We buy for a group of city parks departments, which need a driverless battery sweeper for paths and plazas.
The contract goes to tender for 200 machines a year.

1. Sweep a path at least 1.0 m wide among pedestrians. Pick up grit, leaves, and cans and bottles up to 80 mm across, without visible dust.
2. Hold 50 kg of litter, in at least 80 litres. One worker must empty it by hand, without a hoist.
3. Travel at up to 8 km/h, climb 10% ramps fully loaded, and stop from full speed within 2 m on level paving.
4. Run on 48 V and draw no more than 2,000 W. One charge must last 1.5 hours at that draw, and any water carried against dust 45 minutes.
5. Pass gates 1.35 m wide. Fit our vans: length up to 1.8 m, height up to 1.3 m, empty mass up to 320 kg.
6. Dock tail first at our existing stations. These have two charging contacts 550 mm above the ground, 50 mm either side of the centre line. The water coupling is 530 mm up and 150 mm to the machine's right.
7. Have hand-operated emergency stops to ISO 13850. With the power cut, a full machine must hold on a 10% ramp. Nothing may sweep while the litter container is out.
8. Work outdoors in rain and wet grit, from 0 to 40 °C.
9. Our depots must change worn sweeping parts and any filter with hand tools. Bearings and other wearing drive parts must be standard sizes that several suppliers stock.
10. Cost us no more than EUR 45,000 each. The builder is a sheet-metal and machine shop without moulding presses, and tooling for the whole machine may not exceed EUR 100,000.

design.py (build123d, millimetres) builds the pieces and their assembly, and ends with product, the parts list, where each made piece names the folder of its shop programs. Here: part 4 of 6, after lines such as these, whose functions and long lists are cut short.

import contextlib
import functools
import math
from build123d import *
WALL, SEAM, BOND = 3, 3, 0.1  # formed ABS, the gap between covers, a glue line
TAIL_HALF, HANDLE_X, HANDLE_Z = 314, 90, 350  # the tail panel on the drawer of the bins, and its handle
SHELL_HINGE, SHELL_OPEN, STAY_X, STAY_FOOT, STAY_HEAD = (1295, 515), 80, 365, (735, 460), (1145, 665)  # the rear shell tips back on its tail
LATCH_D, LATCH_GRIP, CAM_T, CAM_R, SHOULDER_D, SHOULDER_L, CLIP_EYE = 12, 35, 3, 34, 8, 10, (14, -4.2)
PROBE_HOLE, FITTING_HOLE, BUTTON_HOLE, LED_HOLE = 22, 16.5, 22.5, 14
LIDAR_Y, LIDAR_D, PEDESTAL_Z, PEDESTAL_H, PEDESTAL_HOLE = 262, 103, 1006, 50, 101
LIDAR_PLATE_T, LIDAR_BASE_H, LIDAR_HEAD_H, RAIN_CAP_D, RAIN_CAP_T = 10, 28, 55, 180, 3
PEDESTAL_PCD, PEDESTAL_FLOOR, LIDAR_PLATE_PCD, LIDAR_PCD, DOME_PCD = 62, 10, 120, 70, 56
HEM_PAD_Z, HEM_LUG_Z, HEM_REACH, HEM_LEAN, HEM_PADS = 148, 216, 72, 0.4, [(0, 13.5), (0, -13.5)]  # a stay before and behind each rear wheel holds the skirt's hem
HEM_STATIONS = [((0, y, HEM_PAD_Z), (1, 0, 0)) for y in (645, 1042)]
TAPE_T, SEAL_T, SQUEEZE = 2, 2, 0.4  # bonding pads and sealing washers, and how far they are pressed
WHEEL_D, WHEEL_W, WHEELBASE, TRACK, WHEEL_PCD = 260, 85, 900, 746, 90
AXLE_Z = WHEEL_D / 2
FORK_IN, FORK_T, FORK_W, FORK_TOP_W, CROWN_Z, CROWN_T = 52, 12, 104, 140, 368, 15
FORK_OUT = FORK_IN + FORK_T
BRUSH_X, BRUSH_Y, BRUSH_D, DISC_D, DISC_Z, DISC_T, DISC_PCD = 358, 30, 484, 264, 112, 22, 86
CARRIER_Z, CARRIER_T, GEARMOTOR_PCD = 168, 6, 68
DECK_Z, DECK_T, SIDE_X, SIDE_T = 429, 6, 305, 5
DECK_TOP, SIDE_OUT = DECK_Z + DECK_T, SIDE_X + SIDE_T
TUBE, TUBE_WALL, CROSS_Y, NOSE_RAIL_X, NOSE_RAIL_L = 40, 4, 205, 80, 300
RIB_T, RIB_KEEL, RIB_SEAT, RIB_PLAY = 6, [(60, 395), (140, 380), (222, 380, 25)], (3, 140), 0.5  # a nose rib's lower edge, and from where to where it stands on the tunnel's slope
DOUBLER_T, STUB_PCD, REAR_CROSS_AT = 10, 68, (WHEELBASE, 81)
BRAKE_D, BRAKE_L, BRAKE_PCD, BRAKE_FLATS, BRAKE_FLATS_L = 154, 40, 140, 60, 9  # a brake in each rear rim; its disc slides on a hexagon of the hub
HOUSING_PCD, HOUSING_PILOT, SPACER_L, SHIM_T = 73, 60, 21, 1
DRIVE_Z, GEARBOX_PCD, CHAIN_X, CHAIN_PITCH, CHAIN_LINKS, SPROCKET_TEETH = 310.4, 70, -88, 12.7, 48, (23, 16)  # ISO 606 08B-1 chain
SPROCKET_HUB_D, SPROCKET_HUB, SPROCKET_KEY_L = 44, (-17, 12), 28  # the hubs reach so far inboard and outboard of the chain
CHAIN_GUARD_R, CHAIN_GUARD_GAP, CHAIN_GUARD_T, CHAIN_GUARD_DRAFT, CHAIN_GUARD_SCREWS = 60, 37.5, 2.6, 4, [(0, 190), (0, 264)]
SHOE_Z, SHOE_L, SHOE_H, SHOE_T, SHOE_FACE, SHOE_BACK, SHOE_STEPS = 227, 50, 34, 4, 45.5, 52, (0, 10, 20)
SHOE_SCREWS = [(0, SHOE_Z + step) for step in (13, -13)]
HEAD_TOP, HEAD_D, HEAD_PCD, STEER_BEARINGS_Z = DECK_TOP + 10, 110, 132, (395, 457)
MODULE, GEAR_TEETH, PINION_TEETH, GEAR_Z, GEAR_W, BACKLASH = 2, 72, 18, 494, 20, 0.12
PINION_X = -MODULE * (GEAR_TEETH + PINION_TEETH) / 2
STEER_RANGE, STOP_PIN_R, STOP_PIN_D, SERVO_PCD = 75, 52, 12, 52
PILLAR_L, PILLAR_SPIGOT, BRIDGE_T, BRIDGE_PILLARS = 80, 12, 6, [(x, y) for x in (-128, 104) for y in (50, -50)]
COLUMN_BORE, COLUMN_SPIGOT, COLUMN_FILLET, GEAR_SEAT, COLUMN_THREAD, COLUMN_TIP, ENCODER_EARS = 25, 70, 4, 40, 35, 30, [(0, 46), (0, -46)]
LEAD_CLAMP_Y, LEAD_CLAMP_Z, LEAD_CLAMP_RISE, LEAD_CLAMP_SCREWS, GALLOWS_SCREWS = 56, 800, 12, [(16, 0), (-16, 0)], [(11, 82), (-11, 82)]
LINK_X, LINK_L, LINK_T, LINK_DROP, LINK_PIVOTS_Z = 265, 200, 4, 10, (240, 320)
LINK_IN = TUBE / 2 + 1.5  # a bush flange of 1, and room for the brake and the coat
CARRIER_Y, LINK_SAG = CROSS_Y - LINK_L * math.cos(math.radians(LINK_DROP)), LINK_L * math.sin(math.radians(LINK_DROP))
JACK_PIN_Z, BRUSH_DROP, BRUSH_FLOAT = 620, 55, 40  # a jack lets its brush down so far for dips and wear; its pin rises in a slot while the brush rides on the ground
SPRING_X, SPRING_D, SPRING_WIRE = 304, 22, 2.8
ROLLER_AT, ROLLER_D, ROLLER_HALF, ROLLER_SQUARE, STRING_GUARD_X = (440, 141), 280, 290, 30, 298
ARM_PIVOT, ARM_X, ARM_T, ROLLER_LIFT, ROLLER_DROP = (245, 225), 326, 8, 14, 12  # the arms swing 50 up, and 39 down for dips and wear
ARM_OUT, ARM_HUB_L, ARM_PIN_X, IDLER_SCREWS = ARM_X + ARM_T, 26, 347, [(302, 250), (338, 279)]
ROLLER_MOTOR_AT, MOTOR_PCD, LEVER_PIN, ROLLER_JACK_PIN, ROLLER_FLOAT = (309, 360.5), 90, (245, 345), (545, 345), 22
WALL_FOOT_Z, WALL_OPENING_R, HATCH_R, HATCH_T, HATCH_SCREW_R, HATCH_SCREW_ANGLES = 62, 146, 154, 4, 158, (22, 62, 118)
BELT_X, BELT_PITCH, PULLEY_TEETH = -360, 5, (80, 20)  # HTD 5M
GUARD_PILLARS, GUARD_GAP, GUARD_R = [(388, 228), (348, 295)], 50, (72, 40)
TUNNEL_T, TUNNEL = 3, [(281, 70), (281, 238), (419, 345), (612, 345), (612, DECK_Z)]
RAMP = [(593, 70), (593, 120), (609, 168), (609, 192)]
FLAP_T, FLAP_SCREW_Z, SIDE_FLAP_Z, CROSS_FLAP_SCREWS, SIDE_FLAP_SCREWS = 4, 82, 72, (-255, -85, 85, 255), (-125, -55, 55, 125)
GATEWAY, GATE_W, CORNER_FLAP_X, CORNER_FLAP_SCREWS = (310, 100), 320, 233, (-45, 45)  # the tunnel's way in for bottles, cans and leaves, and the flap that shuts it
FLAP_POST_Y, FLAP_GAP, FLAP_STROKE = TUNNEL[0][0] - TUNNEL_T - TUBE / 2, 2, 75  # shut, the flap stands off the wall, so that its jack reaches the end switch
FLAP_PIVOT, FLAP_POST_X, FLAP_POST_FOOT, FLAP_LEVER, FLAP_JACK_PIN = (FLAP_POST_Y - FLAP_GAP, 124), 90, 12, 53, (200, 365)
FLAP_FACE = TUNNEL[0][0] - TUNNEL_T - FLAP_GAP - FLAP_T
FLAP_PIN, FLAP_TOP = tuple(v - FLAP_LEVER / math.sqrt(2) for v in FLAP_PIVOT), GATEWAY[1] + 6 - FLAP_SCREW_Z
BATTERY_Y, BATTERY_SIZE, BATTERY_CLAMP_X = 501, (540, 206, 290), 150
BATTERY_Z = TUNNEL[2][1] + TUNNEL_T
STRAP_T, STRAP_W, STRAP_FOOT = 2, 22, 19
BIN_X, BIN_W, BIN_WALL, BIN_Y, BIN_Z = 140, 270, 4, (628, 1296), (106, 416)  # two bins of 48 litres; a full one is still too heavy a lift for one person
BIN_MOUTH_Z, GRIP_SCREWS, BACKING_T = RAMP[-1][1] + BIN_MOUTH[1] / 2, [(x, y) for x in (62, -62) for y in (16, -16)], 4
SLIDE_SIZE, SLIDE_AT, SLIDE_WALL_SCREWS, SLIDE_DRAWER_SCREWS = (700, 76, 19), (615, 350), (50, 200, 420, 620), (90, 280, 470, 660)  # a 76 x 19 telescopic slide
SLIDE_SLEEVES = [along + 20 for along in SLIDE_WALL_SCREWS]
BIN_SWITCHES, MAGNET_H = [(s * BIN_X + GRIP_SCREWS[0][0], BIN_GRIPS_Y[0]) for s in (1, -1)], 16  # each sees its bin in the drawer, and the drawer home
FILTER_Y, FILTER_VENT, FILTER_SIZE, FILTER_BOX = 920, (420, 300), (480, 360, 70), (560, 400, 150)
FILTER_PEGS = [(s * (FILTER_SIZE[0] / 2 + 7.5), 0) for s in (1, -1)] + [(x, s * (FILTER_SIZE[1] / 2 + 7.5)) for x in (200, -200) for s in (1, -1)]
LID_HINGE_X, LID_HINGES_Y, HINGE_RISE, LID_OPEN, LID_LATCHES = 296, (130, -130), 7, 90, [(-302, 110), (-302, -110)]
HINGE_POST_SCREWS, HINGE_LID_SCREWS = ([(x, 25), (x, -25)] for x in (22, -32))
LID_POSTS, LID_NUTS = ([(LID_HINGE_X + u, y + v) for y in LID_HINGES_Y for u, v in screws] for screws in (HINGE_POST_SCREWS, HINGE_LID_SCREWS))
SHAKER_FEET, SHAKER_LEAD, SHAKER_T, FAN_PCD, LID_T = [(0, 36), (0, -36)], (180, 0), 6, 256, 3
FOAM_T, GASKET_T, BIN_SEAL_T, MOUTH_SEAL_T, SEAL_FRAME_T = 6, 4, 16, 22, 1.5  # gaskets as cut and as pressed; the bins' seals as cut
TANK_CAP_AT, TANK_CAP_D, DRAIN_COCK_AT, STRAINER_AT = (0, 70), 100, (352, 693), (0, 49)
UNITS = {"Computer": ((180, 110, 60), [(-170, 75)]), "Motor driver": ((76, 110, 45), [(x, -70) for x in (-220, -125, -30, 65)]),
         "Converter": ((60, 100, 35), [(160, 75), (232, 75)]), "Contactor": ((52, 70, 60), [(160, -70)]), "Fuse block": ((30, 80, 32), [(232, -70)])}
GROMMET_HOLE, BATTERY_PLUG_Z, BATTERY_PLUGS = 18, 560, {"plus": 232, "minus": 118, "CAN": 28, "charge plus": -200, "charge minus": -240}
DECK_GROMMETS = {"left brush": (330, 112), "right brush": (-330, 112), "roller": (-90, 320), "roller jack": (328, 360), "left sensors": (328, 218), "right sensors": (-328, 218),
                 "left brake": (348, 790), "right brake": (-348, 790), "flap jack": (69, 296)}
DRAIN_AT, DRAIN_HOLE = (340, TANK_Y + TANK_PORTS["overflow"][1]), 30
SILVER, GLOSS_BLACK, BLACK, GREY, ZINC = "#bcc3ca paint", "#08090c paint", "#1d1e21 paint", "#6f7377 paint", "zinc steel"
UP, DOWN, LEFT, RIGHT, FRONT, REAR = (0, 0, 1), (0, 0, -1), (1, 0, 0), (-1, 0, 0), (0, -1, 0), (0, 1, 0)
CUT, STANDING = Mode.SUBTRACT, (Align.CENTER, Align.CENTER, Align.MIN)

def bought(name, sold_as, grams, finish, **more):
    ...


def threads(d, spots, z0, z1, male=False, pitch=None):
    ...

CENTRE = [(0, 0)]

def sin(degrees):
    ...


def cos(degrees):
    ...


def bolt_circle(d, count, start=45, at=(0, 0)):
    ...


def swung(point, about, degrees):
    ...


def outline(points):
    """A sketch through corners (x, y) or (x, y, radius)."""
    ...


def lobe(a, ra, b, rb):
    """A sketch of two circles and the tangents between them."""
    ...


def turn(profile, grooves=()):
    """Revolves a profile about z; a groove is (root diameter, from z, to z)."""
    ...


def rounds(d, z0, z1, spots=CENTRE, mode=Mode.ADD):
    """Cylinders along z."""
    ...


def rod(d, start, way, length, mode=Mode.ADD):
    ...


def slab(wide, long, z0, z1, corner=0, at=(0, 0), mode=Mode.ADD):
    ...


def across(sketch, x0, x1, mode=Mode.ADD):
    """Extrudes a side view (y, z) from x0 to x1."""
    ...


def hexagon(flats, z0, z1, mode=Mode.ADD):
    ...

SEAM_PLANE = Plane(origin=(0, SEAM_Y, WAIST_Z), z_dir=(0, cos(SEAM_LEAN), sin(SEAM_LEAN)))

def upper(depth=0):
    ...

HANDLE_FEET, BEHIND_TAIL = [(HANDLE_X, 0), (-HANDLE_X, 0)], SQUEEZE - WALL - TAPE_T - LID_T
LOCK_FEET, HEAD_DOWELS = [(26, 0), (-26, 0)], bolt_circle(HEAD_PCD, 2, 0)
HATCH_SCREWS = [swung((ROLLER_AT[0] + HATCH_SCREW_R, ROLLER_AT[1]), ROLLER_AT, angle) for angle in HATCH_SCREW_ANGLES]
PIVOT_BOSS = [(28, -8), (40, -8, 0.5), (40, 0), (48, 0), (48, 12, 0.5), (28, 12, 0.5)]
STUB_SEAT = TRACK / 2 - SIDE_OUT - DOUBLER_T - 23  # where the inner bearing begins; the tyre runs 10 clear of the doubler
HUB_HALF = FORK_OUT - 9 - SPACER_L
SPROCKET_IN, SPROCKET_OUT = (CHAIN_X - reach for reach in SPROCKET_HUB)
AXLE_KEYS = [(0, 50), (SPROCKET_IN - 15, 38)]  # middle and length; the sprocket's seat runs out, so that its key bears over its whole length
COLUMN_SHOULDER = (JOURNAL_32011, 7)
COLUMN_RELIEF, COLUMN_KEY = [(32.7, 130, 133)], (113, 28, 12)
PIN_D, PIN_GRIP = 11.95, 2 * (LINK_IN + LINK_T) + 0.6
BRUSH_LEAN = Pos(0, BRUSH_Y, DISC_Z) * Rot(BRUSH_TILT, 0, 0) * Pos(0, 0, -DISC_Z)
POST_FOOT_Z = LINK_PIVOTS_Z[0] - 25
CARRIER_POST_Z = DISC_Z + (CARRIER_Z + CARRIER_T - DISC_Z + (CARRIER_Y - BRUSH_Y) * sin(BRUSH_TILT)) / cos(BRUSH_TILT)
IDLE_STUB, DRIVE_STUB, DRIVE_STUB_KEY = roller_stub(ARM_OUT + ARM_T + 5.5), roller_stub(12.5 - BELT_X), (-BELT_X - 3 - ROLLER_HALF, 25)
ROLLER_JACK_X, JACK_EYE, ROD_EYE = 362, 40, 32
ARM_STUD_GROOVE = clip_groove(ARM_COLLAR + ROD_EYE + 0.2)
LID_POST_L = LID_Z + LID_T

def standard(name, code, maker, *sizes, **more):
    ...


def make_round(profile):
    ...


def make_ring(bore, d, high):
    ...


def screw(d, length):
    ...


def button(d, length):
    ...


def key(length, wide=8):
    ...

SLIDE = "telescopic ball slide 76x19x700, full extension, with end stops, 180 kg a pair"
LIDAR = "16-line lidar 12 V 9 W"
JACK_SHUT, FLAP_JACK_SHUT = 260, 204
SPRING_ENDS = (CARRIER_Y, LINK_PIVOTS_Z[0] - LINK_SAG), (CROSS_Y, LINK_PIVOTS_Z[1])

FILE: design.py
SLIDE_L, SLIDE_STROKE, SLIDE_STOPS = SLIDE_SIZE[0], SLIDE_SIZE[0] / 2, ((27, SLIDE_SIZE[0] - 20), (-12, 20))


def rail(x0, x1, high, mode=Mode.ADD):
    """A part of a slide's section. The slide runs along z, its x from the wall; its balls are left out"""
    slab(x1 - x0, high, 0, SLIDE_L, at=((x0 + x1) / 2, 0), mode=mode)


def rail_holes(places):
    for z in places:
        rod(5, (0, 0, z), LEFT, SLIDE_SIZE[2], CUT)


def rail_threads(places, x0, x1):
    return [{"male": False, "d": 5, "pitch": 0.8, "from": [x0, 0, z], "to": [x1, 0, z]} for z in places]


@bought("Outer slide", SLIDE, 1400, ZINC, threads=rail_threads([*SLIDE_WALL_SCREWS, *SLIDE_SLEEVES], 0, 5))
def make_outer_slide():
    with BuildPart() as part:
        rail(0, 16, SLIDE_SIZE[1])
        rail(5, 14, 71, CUT)
        rail(14, 16, 64, CUT)
        rod(8, (0, *SLIDE_STOPS[0]), LEFT, 9)
        rail_holes([*SLIDE_WALL_SCREWS, *SLIDE_SLEEVES])
    return part.part


@bought("Middle slide", SLIDE, 1200, ZINC)
def make_middle_slide():
    with BuildPart() as part:
        rail(5.1, 13.9, 70.8)
        for x0, x1, high in ((5.1, 6, 64), (8.5, 12.5, 44), (12.5, 13.9, 38)):
            rail(x0, x1, high, CUT)
        for (y, z), way in zip(SLIDE_STOPS, (-1, 1)):
            across(lobe((y, z), 4.05, (y, z + way * SLIDE_STROKE), 4.05), 0, 9.2, CUT)
    return part.part


@bought("Inner slide", SLIDE, 900, ZINC, threads=rail_threads(SLIDE_DRAWER_SCREWS, SLIDE_SIZE[2], 8.6))
def make_inner_slide():
    with BuildPart() as part:
        rail(8.6, 12.4, 43.8)
        rail(12.4, SLIDE_SIZE[2], 37.8)
        rod(8, (6.2, *SLIDE_STOPS[1]), LEFT, 4)
        rail_holes(SLIDE_DRAWER_SCREWS)
    return part.part


@bought("Bin grip", "folding chest handle 100 on a plate, with return spring", 190, ZINC)
def make_bin_grip():
    with BuildPart() as part:
        with BuildLine():
            FilletPolyline((48, 20, 7), (48, -24, 7), (-48, -24, 7), (-48, 20, 7), radius=14)
        with BuildSketch(Plane.XZ.offset(-20)), Locations((48, 7)):
            Circle(4)
        sweep()
        slab(150, 52, 0, 2, 8)
        slab(108, 12, 2, 13, 2, (0, 19))
        rounds(5.5, 0, 2, GRIP_SCREWS, CUT)
    return part.part


@bought("Bin magnet", "coded magnet for a safety switch, 44x16x16, for two screws M5", 15, "#c0281e plastic")
def make_bin_magnet():
    screws = [(0, y) for _, y in GRIP_SCREWS[:2]]
    with BuildPart() as part:
        slab(16, 44, 0, 4, 3)
        slab(16, 20, 4, MAGNET_H, 3)
        rounds(5.5, 0, 4, screws, CUT)
    return part.part


@bought("Battery", "LiFePO4 battery 48 V 80 Ah with protection (BMS) and thermistor", 38000, "#27466f paint")
def make_battery():
    wide, long, high = BATTERY_SIZE
    with BuildPart() as part:
        slab(wide, long, 0, high)
        fillet(part.edges(), 6)
        for x in BATTERY_PLUGS.values():
            rod(22, (x, -long / 2, BATTERY_PLUG_Z - BATTERY_Z), FRONT, 14)
    return part.part


def unit(name, fins=0):
    wide, long, high = UNITS[name][0]
    with BuildPart() as part:
        slab(wide, long + 28, 0, 3, 3)
        slab(wide, long, 3, high, 3)
        if fins:
            with Locations((0, 0, high)), GridLocations(wide / (fins + 1), 1, fins, 1):
                Box(5, long, 16, mode=CUT)
        rounds(4.5, 0, 3, [(0, long / 2 + 7), (0, -long / 2 - 7)], CUT)
    return part.part


standard("Computer", "fanless navigation computer 12 V 40 W with inertial unit, satellite receiver and mobile link", unit, "Computer", 14, finish=GREY, grams=1900)
standard("Motor driver", "brushless motor driver 48 V 30 A, 60 A peak, two channels, field weakening, CAN, bus proof to 120 V", unit, "Motor driver", 6, finish="aluminium", grams=650)
standard("Converter", "adjustable DC converter 48 V to 12 or 24 V, 300 W", unit, "Converter", 5, finish="aluminium", grams=450)
standard("Contactor", "contactor 48 V 100 A with precharge, coil 24 V", unit, "Contactor", finish="black plastic", grams=430)
standard("Main fuse", "fuse 80 A 58 V in a sealed holder", unit, "Fuse block", finish="#a52a22 plastic", grams=110)
standard("Fuse block", "feed-through block 100 A with two branch fuses 10 A 58 V", unit, "Fuse block", finish="#a52a22 plastic", grams=110)


def fitting(name, sold_as, grams, finish, d, face, behind=18):
    """A round unit that a nut holds in a panel: its face above z = 0, its thread below."""
    standard(name, sold_as, make_round, [(0, -behind), (d, -behind, 1), (d, 0), *face, (0, face[-1][1])], finish=finish, grams=grams, threads=threads(d, CENTRE, 0, -behind, True, 1.5))


fitting("Camera", "sealed camera 12 V 1 W, M16", 30, "black plastic", 16, [(21, 0), (21, 2, 0.5), (13, 2), (8, 4)], 26)
fitting("Antenna", "satellite antenna 150, stud M16", 420, "#d6dade plastic", 16, [(104, 0), (104, 10), (148, 16), (150, 22), (136, 29), (104, 36), (56, 41), (10, 42)])
fitting("Charging contact", "sprung charging contact 58 V 30 A, insulated, M16", 70, "brass", 16, [(44, 0), (44, 10, 2), (34, 10), (34, 18, 2)], 26)
fitting("Stop button", "emergency stop switch 22 mm, two closed contacts", 80, "#c0281e plastic", 22, [(30, 0), (30, 8), (22, 8), (22, 14), (40, 14, 1), (40, 24, 4)], 40)
fitting("Isolator", "battery isolator switch 48 V 100 A with removable key", 140, "#c0281e plastic", 22, [(34, 0), (34, 8, 2), (24, 8), (24, 24, 3)], 30)
fitting("Bin switch", "coded magnetic safety switch M16, closed within 12 mm of its magnet", 25, "#c0281e plastic", 16, [(22, 0), (22, 5), (14, 5), (14, 22, 1)], 15)
fitting("Horn", "warning sounder 24 V 2 W, 22 mm", 30, "black plastic", 22, [(30, 0), (30, 10, 2)], 30)
standard("Water inlet", "self-closing docking water coupling M16", make_round, [(7, -26), (16, -26, 1), (16, 0), (34, 0), (34, 12, 1), (24, 12), (7, 2)], finish="stainless steel", grams=60, threads=threads(16, CENTRE, 0, -26, True, 1.5))
standard("Probe", "ultrasonic sensor 12 V in a rubber holder", make_round, [(0, -20), (PROBE_HOLE + SQUEEZE, -20, 1), (PROBE_HOLE + SQUEEZE, 0), (29, 0), (29, 2.5, 1), (18, 2.5), (18, 1.7), (16, 1.7), (16, 2.5), (0, 2.5)], finish="#dfe2e5 plastic", material="rubber EPDM", grams=20)
standard("Lamp", "amber LED lamp 24 V 1 W in a rubber holder", make_round, [(0, -14), (18, -14, 1), (18, -WALL - 0.6), (LED_HOLE + SQUEEZE, -WALL - 0.6), (LED_HOLE + SQUEEZE, -0.4, 0.5), (0, -0.4)], finish="#ffb060 plastic", material="rubber EPDM", grams=8)
standard("Nozzle", "mist nozzle M10, orifice 0.5, 0.16 L/min at 2 bar, with a drip stop of 0.5 bar", make_round, [(4, -22), (10, -22, 1), (10, 0), (18, 0), (18, 12), (8, 20), (0.5, 20), (4, 12)], finish="brass", grams=30, threads=threads(10, CENTRE, 0, -22, True))
standard("Tank spigot", "push-fit tube connector 10 in a rubber tank sleeve 16", make_round, [(7, -5), (16 + SQUEEZE, -5, 1), (16 + SQUEEZE, 0), (24, 0), (24, 3), (10, 3), (10, 20, 0.5), (7, 20)], finish="black rubber", material="rubber EPDM", grams=8)
standard("Overflow spigot", "hose connector 16 in a rubber tank sleeve 25", make_round, [(16, -8), (25 + SQUEEZE, -8, 1), (25 + SQUEEZE, 0), (30, 0), (30, 3), (20, 3), (20, 20, 0.5), (16, 20)], finish="black rubber", material="rubber EPDM", grams=14)
standard("Tank cap", "expanding rubber tank cap 100 with a twist grip", make_round, [(0, -14), (TANK_CAP_D + SQUEEZE, -14, 2), (TANK_CAP_D + SQUEEZE, 0), (116, 0), (116, 5, 2), (44, 5), (50, 24, 3), (0, 24)],
         finish="black rubber", material="rubber EPDM", grams=130)
standard("Strainer", "twist-on inlet strainer M16 with a clear bowl, mesh 0.15", make_round, [(7, -10), (16, -10, 1), (16, 0), (32, 0, 2), (32, 44, 3), (10, 44), (10, 56, 0.5), (7, 56), (7, 40), (27, 40), (27, 4), (7, 4)],
         finish="clear", grams=35, threads=threads(16, CENTRE, 0, -10, True, 1.5))
standard("Level switch", "float switch in a rubber tank sleeve 16", make_round, [(0, -66), (15, -66, 2), (15, -24), (8, -24), (8, -10), (16 + SQUEEZE, -10, 1), (16 + SQUEEZE, 0), (24, 0), (24, 3), (12, 3), (12, 20, 1), (0, 20)],
         finish="black rubber", material="rubber EPDM", grams=20)


@bought("Lidar base", LIDAR, 450, "aluminium", threads=threads(4, bolt_circle(LIDAR_PCD, 3, 90), 0, 10))
def make_lidar_base():
    with BuildPart() as part:
        turn([(0, 0), (LIDAR_D, 0, 1), (LIDAR_D, LIDAR_BASE_H, 0.5), (0, LIDAR_BASE_H)])
        rounds(4, 0, 10, bolt_circle(LIDAR_PCD, 3, 90), CUT)
    return part.part


@bought("Lidar head", LIDAR, 400, "#08090c plastic", threads=threads(4, bolt_circle(LIDAR_PCD, 3, 90), LIDAR_HEAD_H, LIDAR_HEAD_H - 8))
def make_lidar_head():
    with BuildPart() as part:
        turn([(0, 0), (LIDAR_D - 3, 0), (LIDAR_D - 3, LIDAR_HEAD_H - 12), (LIDAR_D, LIDAR_HEAD_H - 12), (LIDAR_D, LIDAR_HEAD_H, 1), (0, LIDAR_HEAD_H)])
        rounds(4, LIDAR_HEAD_H - 8, LIDAR_HEAD_H, bolt_circle(LIDAR_PCD, 3, 90), CUT)
    return part.part


@bought("Dome sensor", "hemispherical blind-spot lidar 12 V 7 W", 480, "#08090c plastic", threads=threads(4, bolt_circle(DOME_PCD, 4), -41, -31))
def make_dome_sensor():
    with BuildPart() as part:
        rounds(84, -41, 3)
        Sphere(37)
        rounds(4, -41, -31, bolt_circle(DOME_PCD, 4), CUT)
    return part.part


@bought("Handle", "steel folding handle 180 with return spring, tapped M6", 230, BLACK, threads=threads(6, HANDLE_FEET, 0, 9))
def make_handle():
    with BuildPart() as part:
        with BuildLine():
            FilletPolyline((HANDLE_X, 0, 11), (HANDLE_X, -42, 11), (-HANDLE_X, -42, 11), (-HANDLE_X, 0, 11), radius=18)
        with BuildSketch(Plane.XZ), Locations((HANDLE_X, 11)):
            Circle(5)
        sweep()
        rounds(20, 0, 17, HANDLE_FEET)
        rounds(6, 0, 9, HANDLE_FEET, CUT)
    return part.part


def wing_screw(length):
    with BuildPart() as part:
        turn([(0, -length), (6, -length, 0.6), (6, 0), (26, 0), (26, 7, 2), (0, 7)])
        slab(38, 9, 5, 22, 4)
    return part.part


standard("Door knob", "wing screw M6x12", wing_screw, 12, grams=14, finish="black plastic", threads=threads(6, CENTRE, 0, -12, True))


LATCH = "quarter-turn latch M12 with ramped hook cam, grip 35, detents and a hexagon socket"
SHELL_STAY = "telescopic lid stay with friction brake and end stop, 460 to 720, eyes 8"
LID_HINGE = "one-way torque hinge 80, with a friction brake of 13 N m against closing"
STAY_SHUT, STAY_OUT = (math.dist(STAY_FOOT, swung(STAY_HEAD, SHELL_HINGE, -angle)) for angle in (0, SHELL_OPEN))


@bought("Latch", LATCH, 22, "stainless steel", threads=threads(LATCH_D, CENTRE, 0, 0.2 - LATCH_GRIP, True, 1))
def make_latch():
    return make_round([(8.1, 0.2 - LATCH_GRIP), (LATCH_D, 0.2 - LATCH_GRIP, 0.6), (LATCH_D, 0), (16, 0), (16, 2.5, 1.2), (10.1, 2.5), (10.1, 0), (8.1, 0)])


@bought("Latch spindle", LATCH, 14, "blackened steel", threads=threads(4, CENTRE, -LATCH_GRIP - CAM_T, 10 - LATCH_GRIP - CAM_T))
def make_latch_spindle():
    end = -LATCH_GRIP - CAM_T
    with BuildPart() as part:
        turn([(0, -LATCH_GRIP), (8, -LATCH_GRIP), (8, 0.1), (10, 0.1), (10, 3, 0.5), (0, 3)])
        slab(5.6, 5.6, end, -LATCH_GRIP)
        hexagon(4, -1, 3, CUT)
        rounds(4, end, end + 10, mode=CUT)
    return part.part

@bought("Latch cam", LATCH, 14, ZINC)
def make_latch_cam():
    """The ramp on its nose draws the cover in by 4."""
    lead = -10
    tip, middle, heel = (swung((CAM_R, 0), (0, 0), angle) for angle in (lead + 7, 14, 32))
    with BuildPart() as part:
        with BuildSketch(Plane.XY.offset(-LATCH_GRIP)):
            SlotArc(Edge.make_three_point_arc(tip, middle, heel), 8)
            add(lobe((0, 0), 8, heel, 5))
            Rectangle(5.65, 5.65, mode=CUT)
        extrude(amount=-CAM_T)
        with BuildSketch(Plane(origin=(0, 0, -LATCH_GRIP), x_dir=(-sin(lead), cos(lead), 0), z_dir=(cos(lead), sin(lead), 0)).offset(CAM_R)):
            add(outline([(4, 0), (0, 0), (-9, -4.4), (-9, -5.2), (0, -CAM_T), (4, -CAM_T)]))
        extrude(amount=3.5, both=True)
    return part.part


def stay_eye():
    """At the origin, with a flat neck along z."""
    across(lobe((0, 0), 9, (0, 34), 4), 0.3 - SHOULDER_L / 2, SHOULDER_L / 2 - 0.3)
    rod(SHOULDER_D + 0.1, (-SHOULDER_L, 0, 0), LEFT, 2 * SHOULDER_L, CUT)


STAY_GLAND = STAY_SHUT - 70


@bought("Shell stay", SHELL_STAY, 170, BLACK)
def make_shell_stay():
    with BuildPart() as part:
        stay_eye()
        turn([(0, 34), (16, 34, 2), (16, STAY_GLAND + 20, 1), (8.1, STAY_GLAND + 20), (8.1, STAY_GLAND), (13.1, STAY_GLAND), (13.1, 44), (0, 44)])
    return part.part


@bought("Stay rod", SHELL_STAY, 140, "steel")
def make_stay_rod():
    piston = STAY_OUT - STAY_GLAND
    with BuildPart() as part:
        stay_eye()
        turn([(0, 30), (8, 30), (8, piston), (13, piston), (13, piston + 30, 1), (0, piston + 30)])
    return part.part


@bought("Shoulder screw", "shoulder screw ISO 7379 8x10, M6", 11, "blackened steel", threads=threads(6, CENTRE, 0, -11, True))
def make_shoulder_screw():
    with BuildPart() as part:
        turn([(0, -11), (6, -11, 0.6), (6, 0), (SHOULDER_D, 0), (SHOULDER_D, SHOULDER_L), (13, SHOULDER_L), (13, SHOULDER_L + 5.5, 0.5), (0, SHOULDER_L + 5.5)])
        hexagon(4, SHOULDER_L + 2, SHOULDER_L + 5.5, CUT)
    return part.part


def hinge_leaf(screws, knuckles):
    """It lies on z = 0, with the hinge's pin along y above it."""
    way = math.copysign(1, screws[0][0])
    edge = screws[0][0] + 9 * way
    slab(abs(edge) - 8, 80, 0, LID_T, 2, ((edge + 8 * way) / 2, 0))
    for y0, y1 in knuckles:
        rod(2 * HINGE_RISE - 1, (0, y0, HINGE_RISE), REAR, y1 - y0)
        slab(12, y1 - y0, 0, LID_T, at=(6 * way, (y0 + y1) / 2))
    rounds(6.6, 0, LID_T, screws, CUT)


@bought("Lid hinge", LID_HINGE, 130, "stainless steel")
def make_lid_hinge():
    with BuildPart() as part:
        hinge_leaf(HINGE_POST_SCREWS, [(-40, -20.1), (20.1, 40)])
        rod(6, (0, -40, HINGE_RISE), REAR, 80)
    return part.part


@bought("Hinge wing", LID_HINGE, 120, "stainless steel")
def make_hinge_wing():
    with BuildPart() as part:
        hinge_leaf(HINGE_LID_SCREWS, [(-20, 20)])
        rod(6.05, (0, -20, HINGE_RISE), REAR, 40, CUT)
    return part.part


@bought("Lead clip", "nylon P-clip 4, for a screw M5", 1, "black plastic")
def make_lead_clip():
    with BuildPart() as part:
        slab(22, 12, -2, 0, at=(5, 0))
        rod(8, (CLIP_EYE[0], -6, CLIP_EYE[1]), REAR, 12)
        rod(4, (CLIP_EYE[0], -6, CLIP_EYE[1]), REAR, 12, CUT)
        rounds(5.2, -2, 0, mode=CUT)
    return part.part


def seam_arch(plane, depth, rise=75):
    """Points over the upper body, from the left flank to the right. The rear shell's rolled hem swings past below them."""
    arch = (upper(depth) & plane * outline([(rise, -700), (700, -700), (700, 700), (rise, 700)])).edges().sort_by(SortBy.LENGTH)[-1]
    return [tuple(plane.to_local_coords(arch @ (k / 60)))[:2] for k in range(61)][::1 if (arch @ 0).X > 0 else -1]


@bought("Seam strip", "self-adhesive EPDM sealing strip 20x2, 1.5 m", 75, "black rubber", material="rubber EPDM")
def make_seam_strip():
    """Stuck under the hood's rear edge, it laps under the rear shell and keeps the rain out."""
    with BuildPart() as part:
        for plane in (SEAM_PLANE.offset(-12), SEAM_PLANE.offset(8)):
            outer, inner = (seam_arch(plane, WALL - SQUEEZE + depth) for depth in (0, SEAL_T))
            with BuildSketch(plane):
                with BuildLine():
                    Spline(outer)
                    Line(outer[-1], inner[-1])
                    Spline(inner[::-1])
                    Line(inner[0], outer[0])
                make_face()
        loft(ruled=True)
    return part.part


standard("Pedestal seal", "self-adhesive closed-cell foam tape 24x4", make_ring, 96, 104, 24, finish="black rubber", material="foam", grams=8)


# ---------------------------------------------------------------- Putting it together
# Screws in tapped holes of the drives, the running gear and the shaker are set with medium thread locker
PLACES, BODIES, JOINS, JOINTS, LOOPS, COUPLES, DRIVES, STOPS, SPRINGS = {}, {"frame": []}, [], [], [], [], [], [], []
STEPS = [[]]  # the order of assembly, and after it the groups that are being built aside


def at(point, axis=UP, x=None):
    """A place with its z along the axis."""
    return Plane(origin=point, z_dir=axis, x_dir=x or (UP if abs(Vector(axis).X) > 0.9 else LEFT)).location


def flank(x):
    """The place of a plate that is drawn in side view."""
    return Plane.YZ.offset(x).location


def spread(place, spots, z=0, flip=False):
    return [place * Pos(x, y, z) * Rot(180 * flip, 0, 0) for x, y in spots]


def way_of(place, local):
    return [round(v, 5) for v in (place * Pos(*local)).position - place.position]


def put(piece, places, way=None, travel=60, on="frame", own=UP, **joins):
    """Fits copies of a piece as the next step. They come from a way of the product's, or each from its own; a join names the copies that it is made to."""
    names = []
    for place in places if isinstance(places, list) else [places]:
        PLACES.setdefault(piece, []).append(place)
        name, come = f"{piece}-{len(PLACES[piece])}", list(way) if way else way_of(place, own)
        if names and STEPS[-1][-1]["from"] == come:
            STEPS[-1][-1]["put"].append(name)
        else:
            STEPS[-1].append({"put": [name], "from": come, "travel": travel})
        names.append(name)
        JOINS.extend([name, other, kind] for kind, others in joins.items() for other in others)
    BODIES.setdefault(on, []).extend(names)
    return names


def put_too(piece, place, on="frame", **joins):
    """The other part of the bought unit that was fitted last."""
    names = put(piece, place, on=on, **joins)
    STEPS[-1].pop()
    STEPS[-1][-1]["put"] += names
    return names


def lay(piece, place, on, how):
    names = put(piece, place, on=on)
    STEPS[-1][-1] = {"put": names, "in_place": how}
    return names


@contextlib.contextmanager
def group(name, way, travel):
    STEPS.append([])
    yield
    steps = STEPS.pop()
    STEPS[-1] += [{"group": name, "steps": steps}, {"put": [f"@{name}"], "from": list(way), "travel": travel}]


def by_way(*moves, swing=None):
    """The last step follows these straight moves from its place outward, after a swing (point, axis, angle) if it needs one."""
    STEPS[-1][-1] = {"put": STEPS[-1][-1]["put"], "path": moves, **({"turn": dict(zip(("at", "axis", "angle"), swing))} if swing else {})}


def joint(name, on, point, axis, kind="hinge", **more):
    """A joint, named as the body that it moves."""
    JOINTS.append({"name": name, "type": kind, "on": on, "moves": name, "at": list(point), "axis": list(axis), **more})


def drive(name, by, rated, peak, speed, **more):
    DRIVES.append({"joint": name, "by": by, "rated": rated, "peak": peak, "speed": speed, **more})


def bearing(place, seat, outer_on, inner_on, own=UP, rings=("Outer ring", "Inner ring")):
    put(rings[0], place, on=outer_on, own=own, press=seat)
    return put_too(rings[1], place, inner_on)


def flange_bearing(name, place, fixed, turning, wide=15, **rings):
    """A housing with its bearing, pushed on from outside."""
    with group(name, way_of(place, UP), 70):
        bearing(place * Pos(0, 0, 6 - wide), put("Bearing housing", place, on=fixed), fixed, turning, DOWN, **rings)


def housing_screws(place, on):
    put(button(6, 16), spread(place, bolt_circle(HOUSING_PCD, 4), 9), on=on)


def end_screw(d, place, on):
    """It only keeps a hub or ring on its shaft, and is set with thread locker; a key or flat takes the torque."""
    put(f"End washer M{d}", place, travel=20, on=on)
    put(button(d, 16), place * Pos(0, 0, {6: 2, 8: 3}[d]), travel=25, on=on)


def build_chassis():
    """The frame is MIG welded in a jig, its long seams in stitches but for the filter box, and powder coated."""
    deck, under = put("Deck", Pos(0, 0, DECK_Z)), DECK_Z - TUBE / 2
    cross = put("Cross member", at((-SIDE_X, CROSS_Y, under), LEFT), DOWN, weld=deck)
    rails = put("Nose rail", [at((x, CROSS_Y - TUBE / 2, under), FRONT) for x in (NOSE_RAIL_X, -NOSE_RAIL_X)], DOWN, weld=deck + cross)
    ribs, lap = [], NOSE_RAIL_X + TUBE / 2
    for x, rail in zip((lap, -lap - RIB_T), rails):
        ribs += put("Nose rib", flank(x), DOWN, weld=deck + cross + [rail])
    put("Brush post", [Pos(x, CROSS_Y, POST_FOOT_Z) for x in (LINK_X, -LINK_X)], DOWN, weld=cross)
    walls = put("Side wall", [flank(SIDE_X), flank(-SIDE_OUT)], DOWN, weld=deck + cross)
    roof = put("Tunnel roof", Pos(), DOWN, 400, weld=walls + deck + ribs)
    sill = put("Tunnel sill", Pos(), DOWN, 160, weld=walls)
    put("Flap post", [Pos(s * FLAP_POST_X, FLAP_POST_Y, FLAP_PIVOT[1] - FLAP_POST_FOOT) for s in (1, -1)], FRONT, weld=roof)
    put("Flap cheek", [flank(LINK_IN - FLAP_POST_X), flank(-LINK_IN - LINK_T - FLAP_POST_X)], DOWN, weld=cross)
    mouth = put("Mouth plate", at((0, TUNNEL[-1][0], 0), FRONT), REAR, 700, weld=walls + sill)
    put("Cross member", at((-SIDE_X, *REAR_CROSS_AT), LEFT), DOWN, weld=walls)
    for s, wall in zip((1, -1), walls):
        put("Axle doubler", at((s * SIDE_OUT, WHEELBASE, AXLE_Z), (s, 0, 0), (0, s, 0)), weld=[wall])
        put("Pivot boss", at((s * SIDE_OUT, *ARM_PIVOT), (s, 0, 0)), weld=[wall])
        put("Hem lug", [at((s * SIDE_OUT, hem_screw(ray, s).Y, HEM_LUG_Z), DOWN, (s, 0, 0)) for ray in HEM_STATIONS], (s, 0, 0), weld=[wall])
        put("Jack cheek", [flank(s * LINK_X + LINK_IN), flank(s * LINK_X - LINK_IN - LINK_T)], UP, weld=deck)
    put("Roller cheek", [flank(ROLLER_JACK_X + LINK_IN), flank(ROLLER_JACK_X - LINK_IN - LINK_T)], DOWN, weld=deck)
    put("Dock plate", Pos(), weld=deck)
    put("Isolator post", Pos(), weld=deck)
    put("Head plate", Pos(0, 0, DECK_TOP), weld=deck)
    put("Filter peg", spread(Pos(0, FILTER_Y, DECK_TOP), FILTER_PEGS), weld=deck)
    put("Lid post", spread(Pos(0, FILTER_Y, DECK_TOP), LID_POSTS), weld=deck)
    angle = put("Filter wall", Pos(0, FILTER_Y, DECK_TOP), weld=deck)
    angle = put("Filter wall", Pos(0, FILTER_Y, DECK_TOP) * Rot(0, 0, 180), travel=170, weld=deck + angle)
    put("Lid keeper", [at((-FILTER_BOX[0] / 2 - STRAP_T, FILTER_Y + y + CAM_R, DECK_TOP + LID_POST_L - LATCH_GRIP + BOND), UP, RIGHT) for _, y in LID_LATCHES], RIGHT, weld=angle)
    for k, place in enumerate(PLACES["Pivot boss"], 1):
        put("Pivot bush", place * Pos(0, 0, PIVOT_BOSS[-1][1]), press=[f"Pivot boss-{k}"])
    put("Deck grommet", spread(Pos(), DECK_GROMMETS.values(), DECK_Z), travel=15)
    put("Drain grommet", Pos(*DRAIN_AT, DECK_Z), travel=15)
    for s in (1, -1):
        foam = put("Bin seal", Pos(s * BIN_X, FILTER_Y, BIN_Z[1] + SEAL_FRAME_T - SQUEEZE), DOWN, glue=deck)
        put("Seal frame", Pos(s * BIN_X, FILTER_Y, BIN_Z[1]), DOWN, glue=foam)
    put("Mouth seal", [at((s * BIN_X, TUNNEL[-1][0], BIN_MOUTH_Z), REAR) for s in (1, -1)], glue=mouth + roof)


def fit_flap(rubber, strip, screws, place, length, on="frame", nuts=True):
    spots = [(x, 0) for x in screws]
    put(rubber, place, travel=20, on=on)
    put(strip, place * Pos(0, 0, FLAP_T), travel=20, on=on)
    put(button(5, length), spread(place, spots, FLAP_T + STRAP_T), travel=20, on=on)
    if nuts:
        put("Lock nut M5", spread(place, spots, -TUNNEL_T, True), travel=12, on=on)


def fit_cross_flaps():
    fit_flap("Rear flap", "Long strip", CROSS_FLAP_SCREWS, at((0, RAMP[0][0], FLAP_SCREW_Z), REAR, RIGHT), 16)
    for s in (1, -1):
        fit_flap("Corner flap", "Corner strip", CORNER_FLAP_SCREWS, at((s * CORNER_FLAP_X, TUNNEL[0][0] - TUNNEL_T, FLAP_SCREW_Z), FRONT), 16)


def fit_hatch(s, *moves):
    out = s * (SIDE_OUT + HATCH_T)
    put("Roller hatch", flank(min(out, s * SIDE_OUT)))
    by_way(*moves)
    put(button(5, 10), [at((out, *point), (s, 0, 0)) for point in HATCH_SCREWS], travel=20)
    fit_flap("Side flap", "Short strip", SIDE_FLAP_SCREWS, at((out, ROLLER_AT[0], SIDE_FLAP_Z), (s, 0, 0), (0, s, 0)), 12, nuts=False)


def bolt_wheel(place, on):
    put("Rim", place, travel=90, on=on)
    tyre = put_too("Tyre", place, on)
    put(screw(8, 16), spread(place, bolt_circle(WHEEL_PCD, 5), 5), on=on)
    return tyre


def build_rear_wheel(side, s):
    body, root, middle = f"{side} wheel", at((s * (SIDE_OUT + DOUBLER_T), WHEELBASE, AXLE_Z), (s, 0, 0)), at((s * TRACK / 2, WHEELBASE, AXLE_Z), (s, 0, 0))
    put("Stub axle", root)
    put(screw(8, 20), spread(root, bolt_circle(STUB_PCD, 4), 10))
    upright = at(root.position, (s, 0, 0), (0, s, 0))
    put("Wheel brake", upright, travel=100)
    put_too("Brake disc", root, body)
    put(screw(6, 50), spread(upright, bolt_circle(BRAKE_PCD, 3, 90), BRAKE_L))
    with group(f"{side} hub", (s, 0, 0), 90):
        hub = put("Rear hub", middle, on=body)
        bearing(root * Pos(0, 0, STUB_SEAT), hub, body, "frame", DOWN)
        put("Axle spacer", root * Pos(0, 0, STUB_SEAT + 15))
        bearing(root * Pos(0, 0, STUB_SEAT + 15 + SPACER_L), hub, body, "frame")
    put("Axle nut", root * Pos(0, 0, STUB_SEAT + 30 + SPACER_L))
    bolt_wheel(middle, body)
    joint(body, "frame", middle.position, LEFT)


def link_pin(middle, s, on, piece="Link pin"):
    """A pin that goes in along s, through two cheeks, and its clip."""
    place = at(Vector(middle) - Vector(s * PIN_GRIP / 2, 0, 0), (s, 0, 0), REAR)
    pin = put(piece, place, (-s, 0, 0), 62, on)
    put("Clip", place * Pos(0, 0, PIN_GRIP + 0.3), FRONT, 22, on)
    return pin


def fit_jack(name, eye, tip, motor_side, stroke, drop, lifts):
    """An actuator from its floating eye to a pin of the body that it lifts by stroke and lets down by drop."""
    back = (Vector(eye) - Vector(tip)).normalized()
    by = put("Jack", at(eye, back, motor_side), UP, 400, f"{name} jack") + put_too("Jack rod", at(tip, back, motor_side), f"{name} lift")
    joint(f"{name} lift", f"{name} jack", Vector(eye) - back * (JACK_SHUT - 40), back * math.copysign(1, stroke), "slide", range=[-drop, abs(stroke)], after={f"{name} jack.slide": 0})
    LOOPS.append({"between": [f"{name} lift", lifts], "at": list(tip), "axis": LEFT})
    drive(f"{name} lift", by, 750, 1000, 15, brake=True)


def float_jack(name, eye, s, way, travel, cheek):
    """The brush's weight holds the jack's pin at one end of the cheeks' slots. At work the jack runs on to mid slot, and the brush rides on the ground."""
    pin = link_pin(eye, s, f"{name} jack")
    joint(f"{name} jack", "frame", eye, way, "turn-slide", about=LEFT, range=[0, travel], holds_by="load")
    JOINTS.insert(-1, JOINTS.pop())
    STOPS.extend({"joint": f"{name} jack.slide", "at": end, "between": [*pin, cheek]} for end in (0, travel))


ARMS, ROLLER_RINGS = "roller arms", ("Roller outer ring", "Roller inner ring")


def on_roller(x):
    """A place on the roller's axis that faces outward."""
    return at((x, *ROLLER_AT), (math.copysign(1, x), 0, 0))


def build_roller():
    put("Cross shaft", at((0, *ARM_PIVOT), LEFT), LEFT, 740, ARMS)
    put("Shim", [at((s * (ARM_X - k * SHIM_T - 0.3), *ARM_PIVOT), (s, 0, 0)) for k in (2, 1) for s in (1, -1)], on=ARMS)  # as many as the welded frame's width asks
    with group("roller", LEFT, 740):
        tube = put("Roller tube", at((-ROLLER_HALF, *ROLLER_AT), LEFT), on="roller")
        for stub, s in (("Idle stub", 1), ("Drive stub", -1)):
            put(stub, on_roller(s * ROLLER_HALF), on="roller", weld=tube)
        put("String guard", on_roller(-STRING_GUARD_X), travel=90, on="roller")
        put("Axle spacer", on_roller(-STRING_GUARD_X - TUNNEL_T), travel=90, on="roller")
    fit_cross_flaps()
    fit_hatch(-1, (-90, 0, 0))
    face = at((-ARM_X, *ROLLER_MOTOR_AT), RIGHT)
    with group("lift arm", LEFT, 70):
        arm = put("Lift arm", flank(ARM_X), on=ARMS)
        hubs = put("Arm hub", at((ARM_OUT, *ARM_PIVOT), LEFT), on=ARMS, weld=arm)
        put("Arm stud", at((ARM_OUT, *LEVER_PIN), LEFT), on=ARMS, weld=arm)
    with group("motor arm", RIGHT, 230):
        hubs += put("Arm hub", at((-ARM_OUT, *ARM_PIVOT), RIGHT), on=ARMS, weld=put("Motor arm", flank(-ARM_OUT), on=ARMS))
        motor = put("Roller motor", face, LEFT, on=ARMS) + put_too("Roller motor shaft", face, "roller motor")
        put("Washer M6", spread(face, bolt_circle(MOTOR_PCD, 4, 15), ARM_T), on=ARMS)
        put(screw(6, 20), spread(face, bolt_circle(MOTOR_PCD, 4, 15), ARM_T + 1.6), on=ARMS)
    for hub, s in zip(hubs, (1, -1)):
        put("Cross pin", Pos(s * ARM_PIN_X, *ARM_PIVOT), DOWN, 50, ARMS, press=[hub, "Cross shaft-1"])
    flange_bearing("right roller bearing", on_roller(-ARM_OUT), ARMS, "roller", 18, rings=ROLLER_RINGS)
    housing_screws(on_roller(-ARM_OUT), ARMS)
    put(key(DRIVE_STUB_KEY[1]), on_roller(-ROLLER_HALF) * Pos(12.5, 0, DRIVE_STUB_KEY[0]), UP, 20, "roller")
    pulleys = []
    for piece, centre, d, body in (("Motor pulley", ROLLER_MOTOR_AT, 6, "roller motor"), ("Roller pulley", ROLLER_AT, 8, "roller")):
        pulleys += put(piece, at((BELT_X, *centre), RIGHT), on=body)
        end_screw(d, at((BELT_X - 13, *centre), RIGHT), body)
    belt = lay("Belt", flank(BELT_X), ARMS, "wound")  # it goes on together with its pulleys, the motor slid in
    put("Short pillar", [at((-ARM_OUT, *p), RIGHT) for p in GUARD_PILLARS], on=ARMS)
    put("Belt guard", flank(-ARM_OUT - GUARD_GAP - STRAP_T), RIGHT, on=ARMS)
    seats = [at((-ARM_OUT - GUARD_GAP - STRAP_T, *p), RIGHT) for p in GUARD_PILLARS]
    put("End washer M6", seats, on=ARMS)
    put(screw(6, 60), [seat * Pos(0, 0, 2) for seat in seats], travel=80, on=ARMS)
    joint(ARMS, "frame", (0, *ARM_PIVOT), LEFT)
    joint("roller", ARMS, (0, *ROLLER_AT), RIGHT)
    joint("roller motor", ARMS, face.position, RIGHT)
    lift, drop = (math.floor((LEVER_PIN[1] - ARM_PIVOT[1]) * sin(swing)) for swing in (ROLLER_LIFT, ROLLER_DROP))
    eye, tip = (ROLLER_JACK_X, *ROLLER_JACK_PIN), (ROLLER_JACK_X, *LEVER_PIN)
    fit_jack("roller", eye, tip, RIGHT, -lift, drop, ARMS)
    by_way((70, 0, 0), swing=(tip, LEFT, -22))
    float_jack("roller", eye, -1, FRONT, ROLLER_FLOAT, "Roller cheek-1")
    put("Clip", PLACES["Arm stud"][0] * Pos(0, 0, ARM_STUD_GROOVE[0][1] + 0.1), DOWN, 25, ARMS)
    COUPLES.append({"follows": "roller motor", "drive": "roller", "between": pulleys, "belt": belt[0]})
    drive("roller", motor, 12, 30, 3600)


def build_front_flap():
    """When the cameras see bulky litter, the jack runs from end switch to end switch: it swings the flap forward and up by 90 degrees, and leaves 99 under it."""
    flap, eye, tip = "front flap", Vector(-FLAP_POST_X, *FLAP_JACK_PIN), Vector(-FLAP_POST_X, *FLAP_PIN)
    face, back = at((0, FLAP_FACE, FLAP_SCREW_Z), REAR, RIGHT), (eye - tip).normalized()
    with group(flap, FRONT, 80):
        carrier = put("Flap carrier", face * Pos(0, 0, -TUNNEL_T), on=flap)
        for x, eyes in ((FLAP_POST_X, [FLAP_PIVOT]), (-FLAP_POST_X, [FLAP_PIVOT, FLAP_PIN])):
            arms = put("Flap arm", [flank(x + LINK_IN), flank(x - LINK_IN - LINK_T)], FRONT, on=flap, weld=carrier)
            for arm, way in zip(arms, (1, -1)):
                put("Link bush", [at((x + way * (LINK_IN - 1), *point), (way, 0, 0)) for point in eyes], travel=10, on=flap, own=DOWN, press=[arm])
        fit_flap("Front flap", "Short strip", SIDE_FLAP_SCREWS, face, 16, flap)
    for s in (1, -1):
        link_pin((s * FLAP_POST_X, *FLAP_PIVOT), s, "frame")
    by = put("Flap jack", at(eye, back), FRONT, 80, "flap jack") + put_too("Flap jack rod", at(tip, back), "flap lift")
    link_pin(eye, -1, "frame")
    link_pin(tip, -1, flap)
    joint(flap, "frame", (0, *FLAP_PIVOT), RIGHT)
    joint("flap jack", "frame", eye, LEFT)
    joint("flap lift", "flap jack", eye - back * (FLAP_JACK_SHUT - 40), back, "slide", range=[0, FLAP_STROKE])
    LOOPS.append({"between": ["flap lift", flap], "at": list(tip), "axis": LEFT})
    drive("flap lift", by, 150, 200, 60, brake=True)  # its lead screw locks itself


def fit_roller_brush():
    """All this goes in through the left door, as when the brush is changed."""
    put("Roller shell", at((0, *ROLLER_AT), LEFT), travel=780, on="roller")
    put("String guard", on_roller(STRING_GUARD_X), travel=170, on="roller")
    put("Idler spacer", on_roller(STRING_GUARD_X + TUNNEL_T), travel=170, on="roller")
    fit_hatch(1, (40, 0, 0), (0, 0, -60), (120, 0, 0))
    seat = on_roller(ARM_OUT + ARM_T)
    with group("idler arm", LEFT, 30):
        put("Idler arm", flank(ARM_OUT), on=ARMS)
        flange_bearing("left roller bearing", seat, ARMS, "roller", 18, rings=ROLLER_RINGS)
        housing_screws(seat, ARMS)
    by_way((30, 0, 0), (0, 50, -30), (110, 0, 0))
    put(screw(8, 16), [at((ARM_OUT + ARM_T, *point), LEFT) for point in IDLER_SCREWS], on=ARMS)
    end_screw(8, seat * Pos(0, 0, 6), "roller")


def build_side_brush(side, s):
    x, carrier, brush, links = s * LINK_X, f"{side} carrier", f"{side} brush", (f"{side} lower link", f"{side} upper link")
    for link, z in zip(links, LINK_PIVOTS_Z):
        place = at((x, CROSS_Y, z), (0, -sin(LINK_DROP), cos(LINK_DROP)), (0, -cos(LINK_DROP), -sin(LINK_DROP)))
        with group(link, FRONT, 60):
            channel = put("Brush link", place, on=link)
            put("Link bush", [place * at((along, way * (LINK_IN - 1), 0), (0, way, 0)) for way in (1, -1) for along in (0, LINK_L)], travel=10, on=link, own=DOWN, press=channel)
        link_pin((x, CROSS_Y, z), *((s, "frame") if link == links[0] else (-s, "frame", "Spring pin")))
        joint(link, "frame", (x, CROSS_Y, z), LEFT)
    axis = Pos(s * BRUSH_X, 0) * BRUSH_LEAN
    with group(carrier, FRONT, 120):
        plate = put(f"{side.title()} carrier", axis * Pos(0, 0, CARRIER_Z), on=carrier)
        put("Carrier post", Pos(x, CARRIER_Y, CARRIER_POST_Z), on=carrier, weld=plate)
    low, high, eye = ((x, CARRIER_Y, z) for z in (LINK_PIVOTS_Z[0] - LINK_SAG, LINK_PIVOTS_Z[1] - LINK_SAG, JACK_PIN_Z))
    link_pin(low, -s, carrier, "Spring pin")
    joint(carrier, links[0], low, LEFT)
    LOOPS.append({"between": [links[1], carrier], "at": high, "axis": LEFT})
    fit_jack(side, eye, high, LEFT, round(2 * LINK_SAG), BRUSH_DROP, carrier)
    float_jack(side, eye, s, UP, BRUSH_FLOAT, f"Jack cheek-{2 - s}")
    link_pin(high, s, carrier)
    ends = [[on, Vector(s * SPRING_X, *end)] for on, end in zip((carrier, "frame"), SPRING_ENDS)]
    spring = put("Brush spring", at(ends[0][1], ends[1][1] - ends[0][1], LEFT), (s, 0, 0), 30)
    SPRINGS.append({"copy": spring[0], "from": ends[0], "to": ends[1]})
    for on, point in ends:
        put("Clip", at(point, (s, 0, 0), REAR) * Pos(0, 0, SPRING_WIRE / 2 + 0.3), FRONT, 22, on)
    face = axis * at((0, 0, CARRIER_Z + CARRIER_T), DOWN)
    motor = put("Brush motor", face, travel=50, on=carrier, own=DOWN) + put_too("Brush shaft", face, brush)
    put("Brush guard", axis * Pos(0, 0, CARRIER_Z), on=carrier, own=DOWN)
    put(screw(6, 20), spread(face, bolt_circle(GEARMOTOR_PCD, 4), CARRIER_T + 4), on=carrier)
    put("Brush hub", axis * Pos(0, 0, DISC_Z + DISC_T), on=brush, own=DOWN)
    end_screw(6, axis * at((0, 0, DISC_Z + DISC_T + 1), DOWN), brush)
    joint(brush, carrier, face.position, way_of(axis, (0, 0, -s)))
    drive(brush, motor, 6, 12, 720)


def fit_disc_brush(side, s):
    place, brush = Pos(s * BRUSH_X, 0) * BRUSH_LEAN * Pos(0, 0, DISC_Z), f"{side} brush"
    put("Brush disc", place, travel=20, on=brush, own=DOWN)
    put_too("Bristles", place, brush)
    put("Wide washer M8", spread(place, bolt_circle(DISC_PCD, 3), flip=True), on=brush)
    put(screw(8, 35), spread(place, bolt_circle(DISC_PCD, 3), -2, True), on=brush)


def clamp_leads(place, on):
    put("Lead clamp", place, travel=30, on=on)
    put(screw(5, 25), spread(place, LEAD_CLAMP_SCREWS, 20), travel=30, on=on)

def build_steering():
    fork, wheel, out = "steering", "front wheel", FORK_OUT
    head, column, axle = Pos(0, 0, HEAD_TOP), Pos(0, 0, CROWN_Z + CROWN_T), at((0, 0, AXLE_Z), LEFT)
    put("Dowel", spread(head, HEAD_DOWELS, DECK_TOP - HEAD_TOP), press=["Head plate-1"])
    with group("steering head", UP, 90):
        seat = put("Steering head", head)
        for z, own in zip(STEER_BEARINGS_Z, (DOWN, UP)):
            bearing(Pos(0, 0, z), seat, "frame", fork, own, ("Bearing cup", "Bearing cone"))
    put(screw(8, 20), spread(head, bolt_circle(HEAD_PCD, 6, 30), 12))
    left, right, face = at((out, 0, AXLE_Z), LEFT), at((-out, 0, AXLE_Z), RIGHT), at((-FORK_IN, 0, DRIVE_Z), RIGHT)
    with group("fork", DOWN, 220):
        crown = put("Fork crown", Pos(0, 0, CROWN_Z), on=fork)
        put("Steering column", column, on=fork, weld=crown, press=["Bearing cone-1", "Bearing cone-2"])
        put("Left fork leg", flank(FORK_IN), DOWN, on=fork, weld=crown)
        put("Right fork leg", flank(-out), DOWN, on=fork, weld=crown)
        put("Lower dust ring", column, travel=200, on=fork, glue=crown)
        put("Abutment ring", column * Pos(0, 0, COLUMN_SHOULDER[1]), travel=200, on=fork)
        put("Column liner", column, DOWN, 210, fork, glue=["Steering column-1"])
        clamp_leads(at((0, LEAD_CLAMP_Y, CROWN_Z), DOWN), fork)
        flange_bearing("right axle bearing", right, fork, wheel)
        housing_screws(right, fork)
        with group("front wheel", DOWN, 200):
            put("Front hub", axle, on=wheel)
            bolt_wheel(axle, wheel)
            put("Axle spacer", axle * Pos(0, 0, -HUB_HALF - SPACER_L), RIGHT, 30, wheel)
        by_way((5, 0, 0), (0, 0, -200))
        with group("front axle", LEFT, 190):
            flange_bearing("left axle bearing", left, fork, wheel)
            put("Front axle", axle, LEFT, 190, wheel)
            put("Axle spacer", axle * Pos(0, 0, HUB_HALF), RIGHT, 170, wheel)
            put(key(AXLE_KEYS[0][1]), axle * Pos(12.5, 0, AXLE_KEYS[0][0]), UP, 20, wheel)
        housing_screws(left, fork)
        motor = put("Traction motor", face, LEFT, 190, fork) + put_too("Traction shaft", face, "traction shaft")
        put(button(6, 20), spread(face, bolt_circle(GEARBOX_PCD, 4), FORK_T), on=fork)
        put("Shim", axle * Pos(0, 0, SPROCKET_IN), RIGHT, on=wheel)
        put("Sprocket key", axle * Pos(12.5, 0, SPROCKET_IN - 0.3 - SPROCKET_KEY_L / 2), RIGHT, 40, wheel)
        sprockets = []
        for piece, z, d, body in (("Motor sprocket", DRIVE_Z, 6, "traction shaft"), ("Axle sprocket", AXLE_Z, 8, wheel)):
            sprockets += put(piece, at((CHAIN_X, 0, z), RIGHT), on=body)
            end_screw(d, at((SPROCKET_OUT, 0, z), RIGHT), body)
        chain = lay("Chain", at((CHAIN_X, 0, AXLE_Z), RIGHT), fork, "opened")
        shoe = at((-out, 0, SHOE_Z), RIGHT, DOWN)
        with group("chain shoe", FRONT, 90):
            put("Chain shoe", shoe, REAR, on=fork, glue=put("Shoe bracket", shoe, on=fork))
        put(button(6, 16), [at((-out - SHOE_T, *p), RIGHT) for p in SHOE_SCREWS], on=fork)
        put("Guard pillar", [at((-out, *p), RIGHT) for p in CHAIN_GUARD_SCREWS], on=fork)
        put("Chain guard", at((-out, 0, 0), RIGHT), on=fork)
        seats = [at((-out - CHAIN_GUARD_GAP - CHAIN_GUARD_T, *p), RIGHT) for p in CHAIN_GUARD_SCREWS]
        put("Washer M6", seats, on=fork)
        put(screw(6, 50), [seat * Pos(0, 0, 1.6) for seat in seats], on=fork)
    put(key(*COLUMN_KEY[1:]), column * Pos(GEAR_SEAT / 2, 0, COLUMN_KEY[0]), LEFT, 20, fork)
    with group("steering gear", UP, 100):
        gear = put("Steering gear", Pos(0, 0, GEAR_Z), on=fork)
        put("Stop pin", Pos(STOP_PIN_R, 0, GEAR_Z), on=fork, press=gear)
        put("Upper dust ring", at((0, 0, GEAR_Z), DOWN), on=fork, glue=gear)
    put("Column washer", Pos(0, 0, GEAR_Z + GEAR_W), on=fork)
    put("Column nut", Pos(0, 0, GEAR_Z + GEAR_W + 2.5), on=fork)
    put("Long pillar", spread(head, BRIDGE_PILLARS))
    top = head * Pos(0, 0, PILLAR_L + BRIDGE_T)
    servo, clocked = top * at((PINION_X, 0, 0), DOWN), 180 / PINION_TEETH
    with group("steering servo", UP, 70):
        put("Steering bridge", head * Pos(0, 0, PILLAR_L))
        by = put("Steering servo", servo, UP) + put_too("Servo shaft", servo * Rot(0, 0, -clocked), "pinion")
        put(screw(5, 16), spread(servo, bolt_circle(SERVO_PCD, 4), BRIDGE_T))
        pinion = put("Steering pinion", Pos(PINION_X, 0, GEAR_Z - 1) * Rot(0, 0, clocked), DOWN, on="pinion")
        end_screw(6, at((PINION_X, 0, GEAR_Z - 1), DOWN), "pinion")
    put("End washer M6", spread(top, BRIDGE_PILLARS))
    put(screw(6, 110), spread(top, BRIDGE_PILLARS, 2), travel=120)
    put("Encoder", top)
    put_too("Encoder hub", top, fork)
    put("Set screw", top * at((COLUMN_TIP / 2 + 4, 0, 27), LEFT), travel=30, on=fork)
    put(screw(4, 8), spread(top, ENCODER_EARS, 2))
    put("Lead gallows", top)
    put(screw(5, 10), spread(top, GALLOWS_SCREWS, LINK_T))
    clamp_leads(at((0, LEAD_CLAMP_RISE, LEAD_CLAMP_Z), FRONT), "frame")
    joint(fork, "frame", (0, 0, HEAD_TOP), UP, range=[-STEER_RANGE, STEER_RANGE])
    joint("pinion", "frame", servo.position, UP)
    joint(wheel, fork, axle.position, LEFT)
    joint("traction shaft", fork, face.position, LEFT)
    COUPLES.append({"follows": "pinion", "drive": fork, "ratio": -GEAR_TEETH / PINION_TEETH, "between": pinion + gear})
    COUPLES.append({"follows": "traction shaft", "drive": wheel, "between": sprockets, "belt": chain[0]})
    drive(fork, by, 58, 150, 60)
    drive(wheel, motor, 84, 150, 978, brake=True)  # 35.9:1: 84 N m up to 4 km/h; above that the field is weakened, and 43 N m are left at 8 km/h


SHELL, LID = "rear shell", "filter lid"
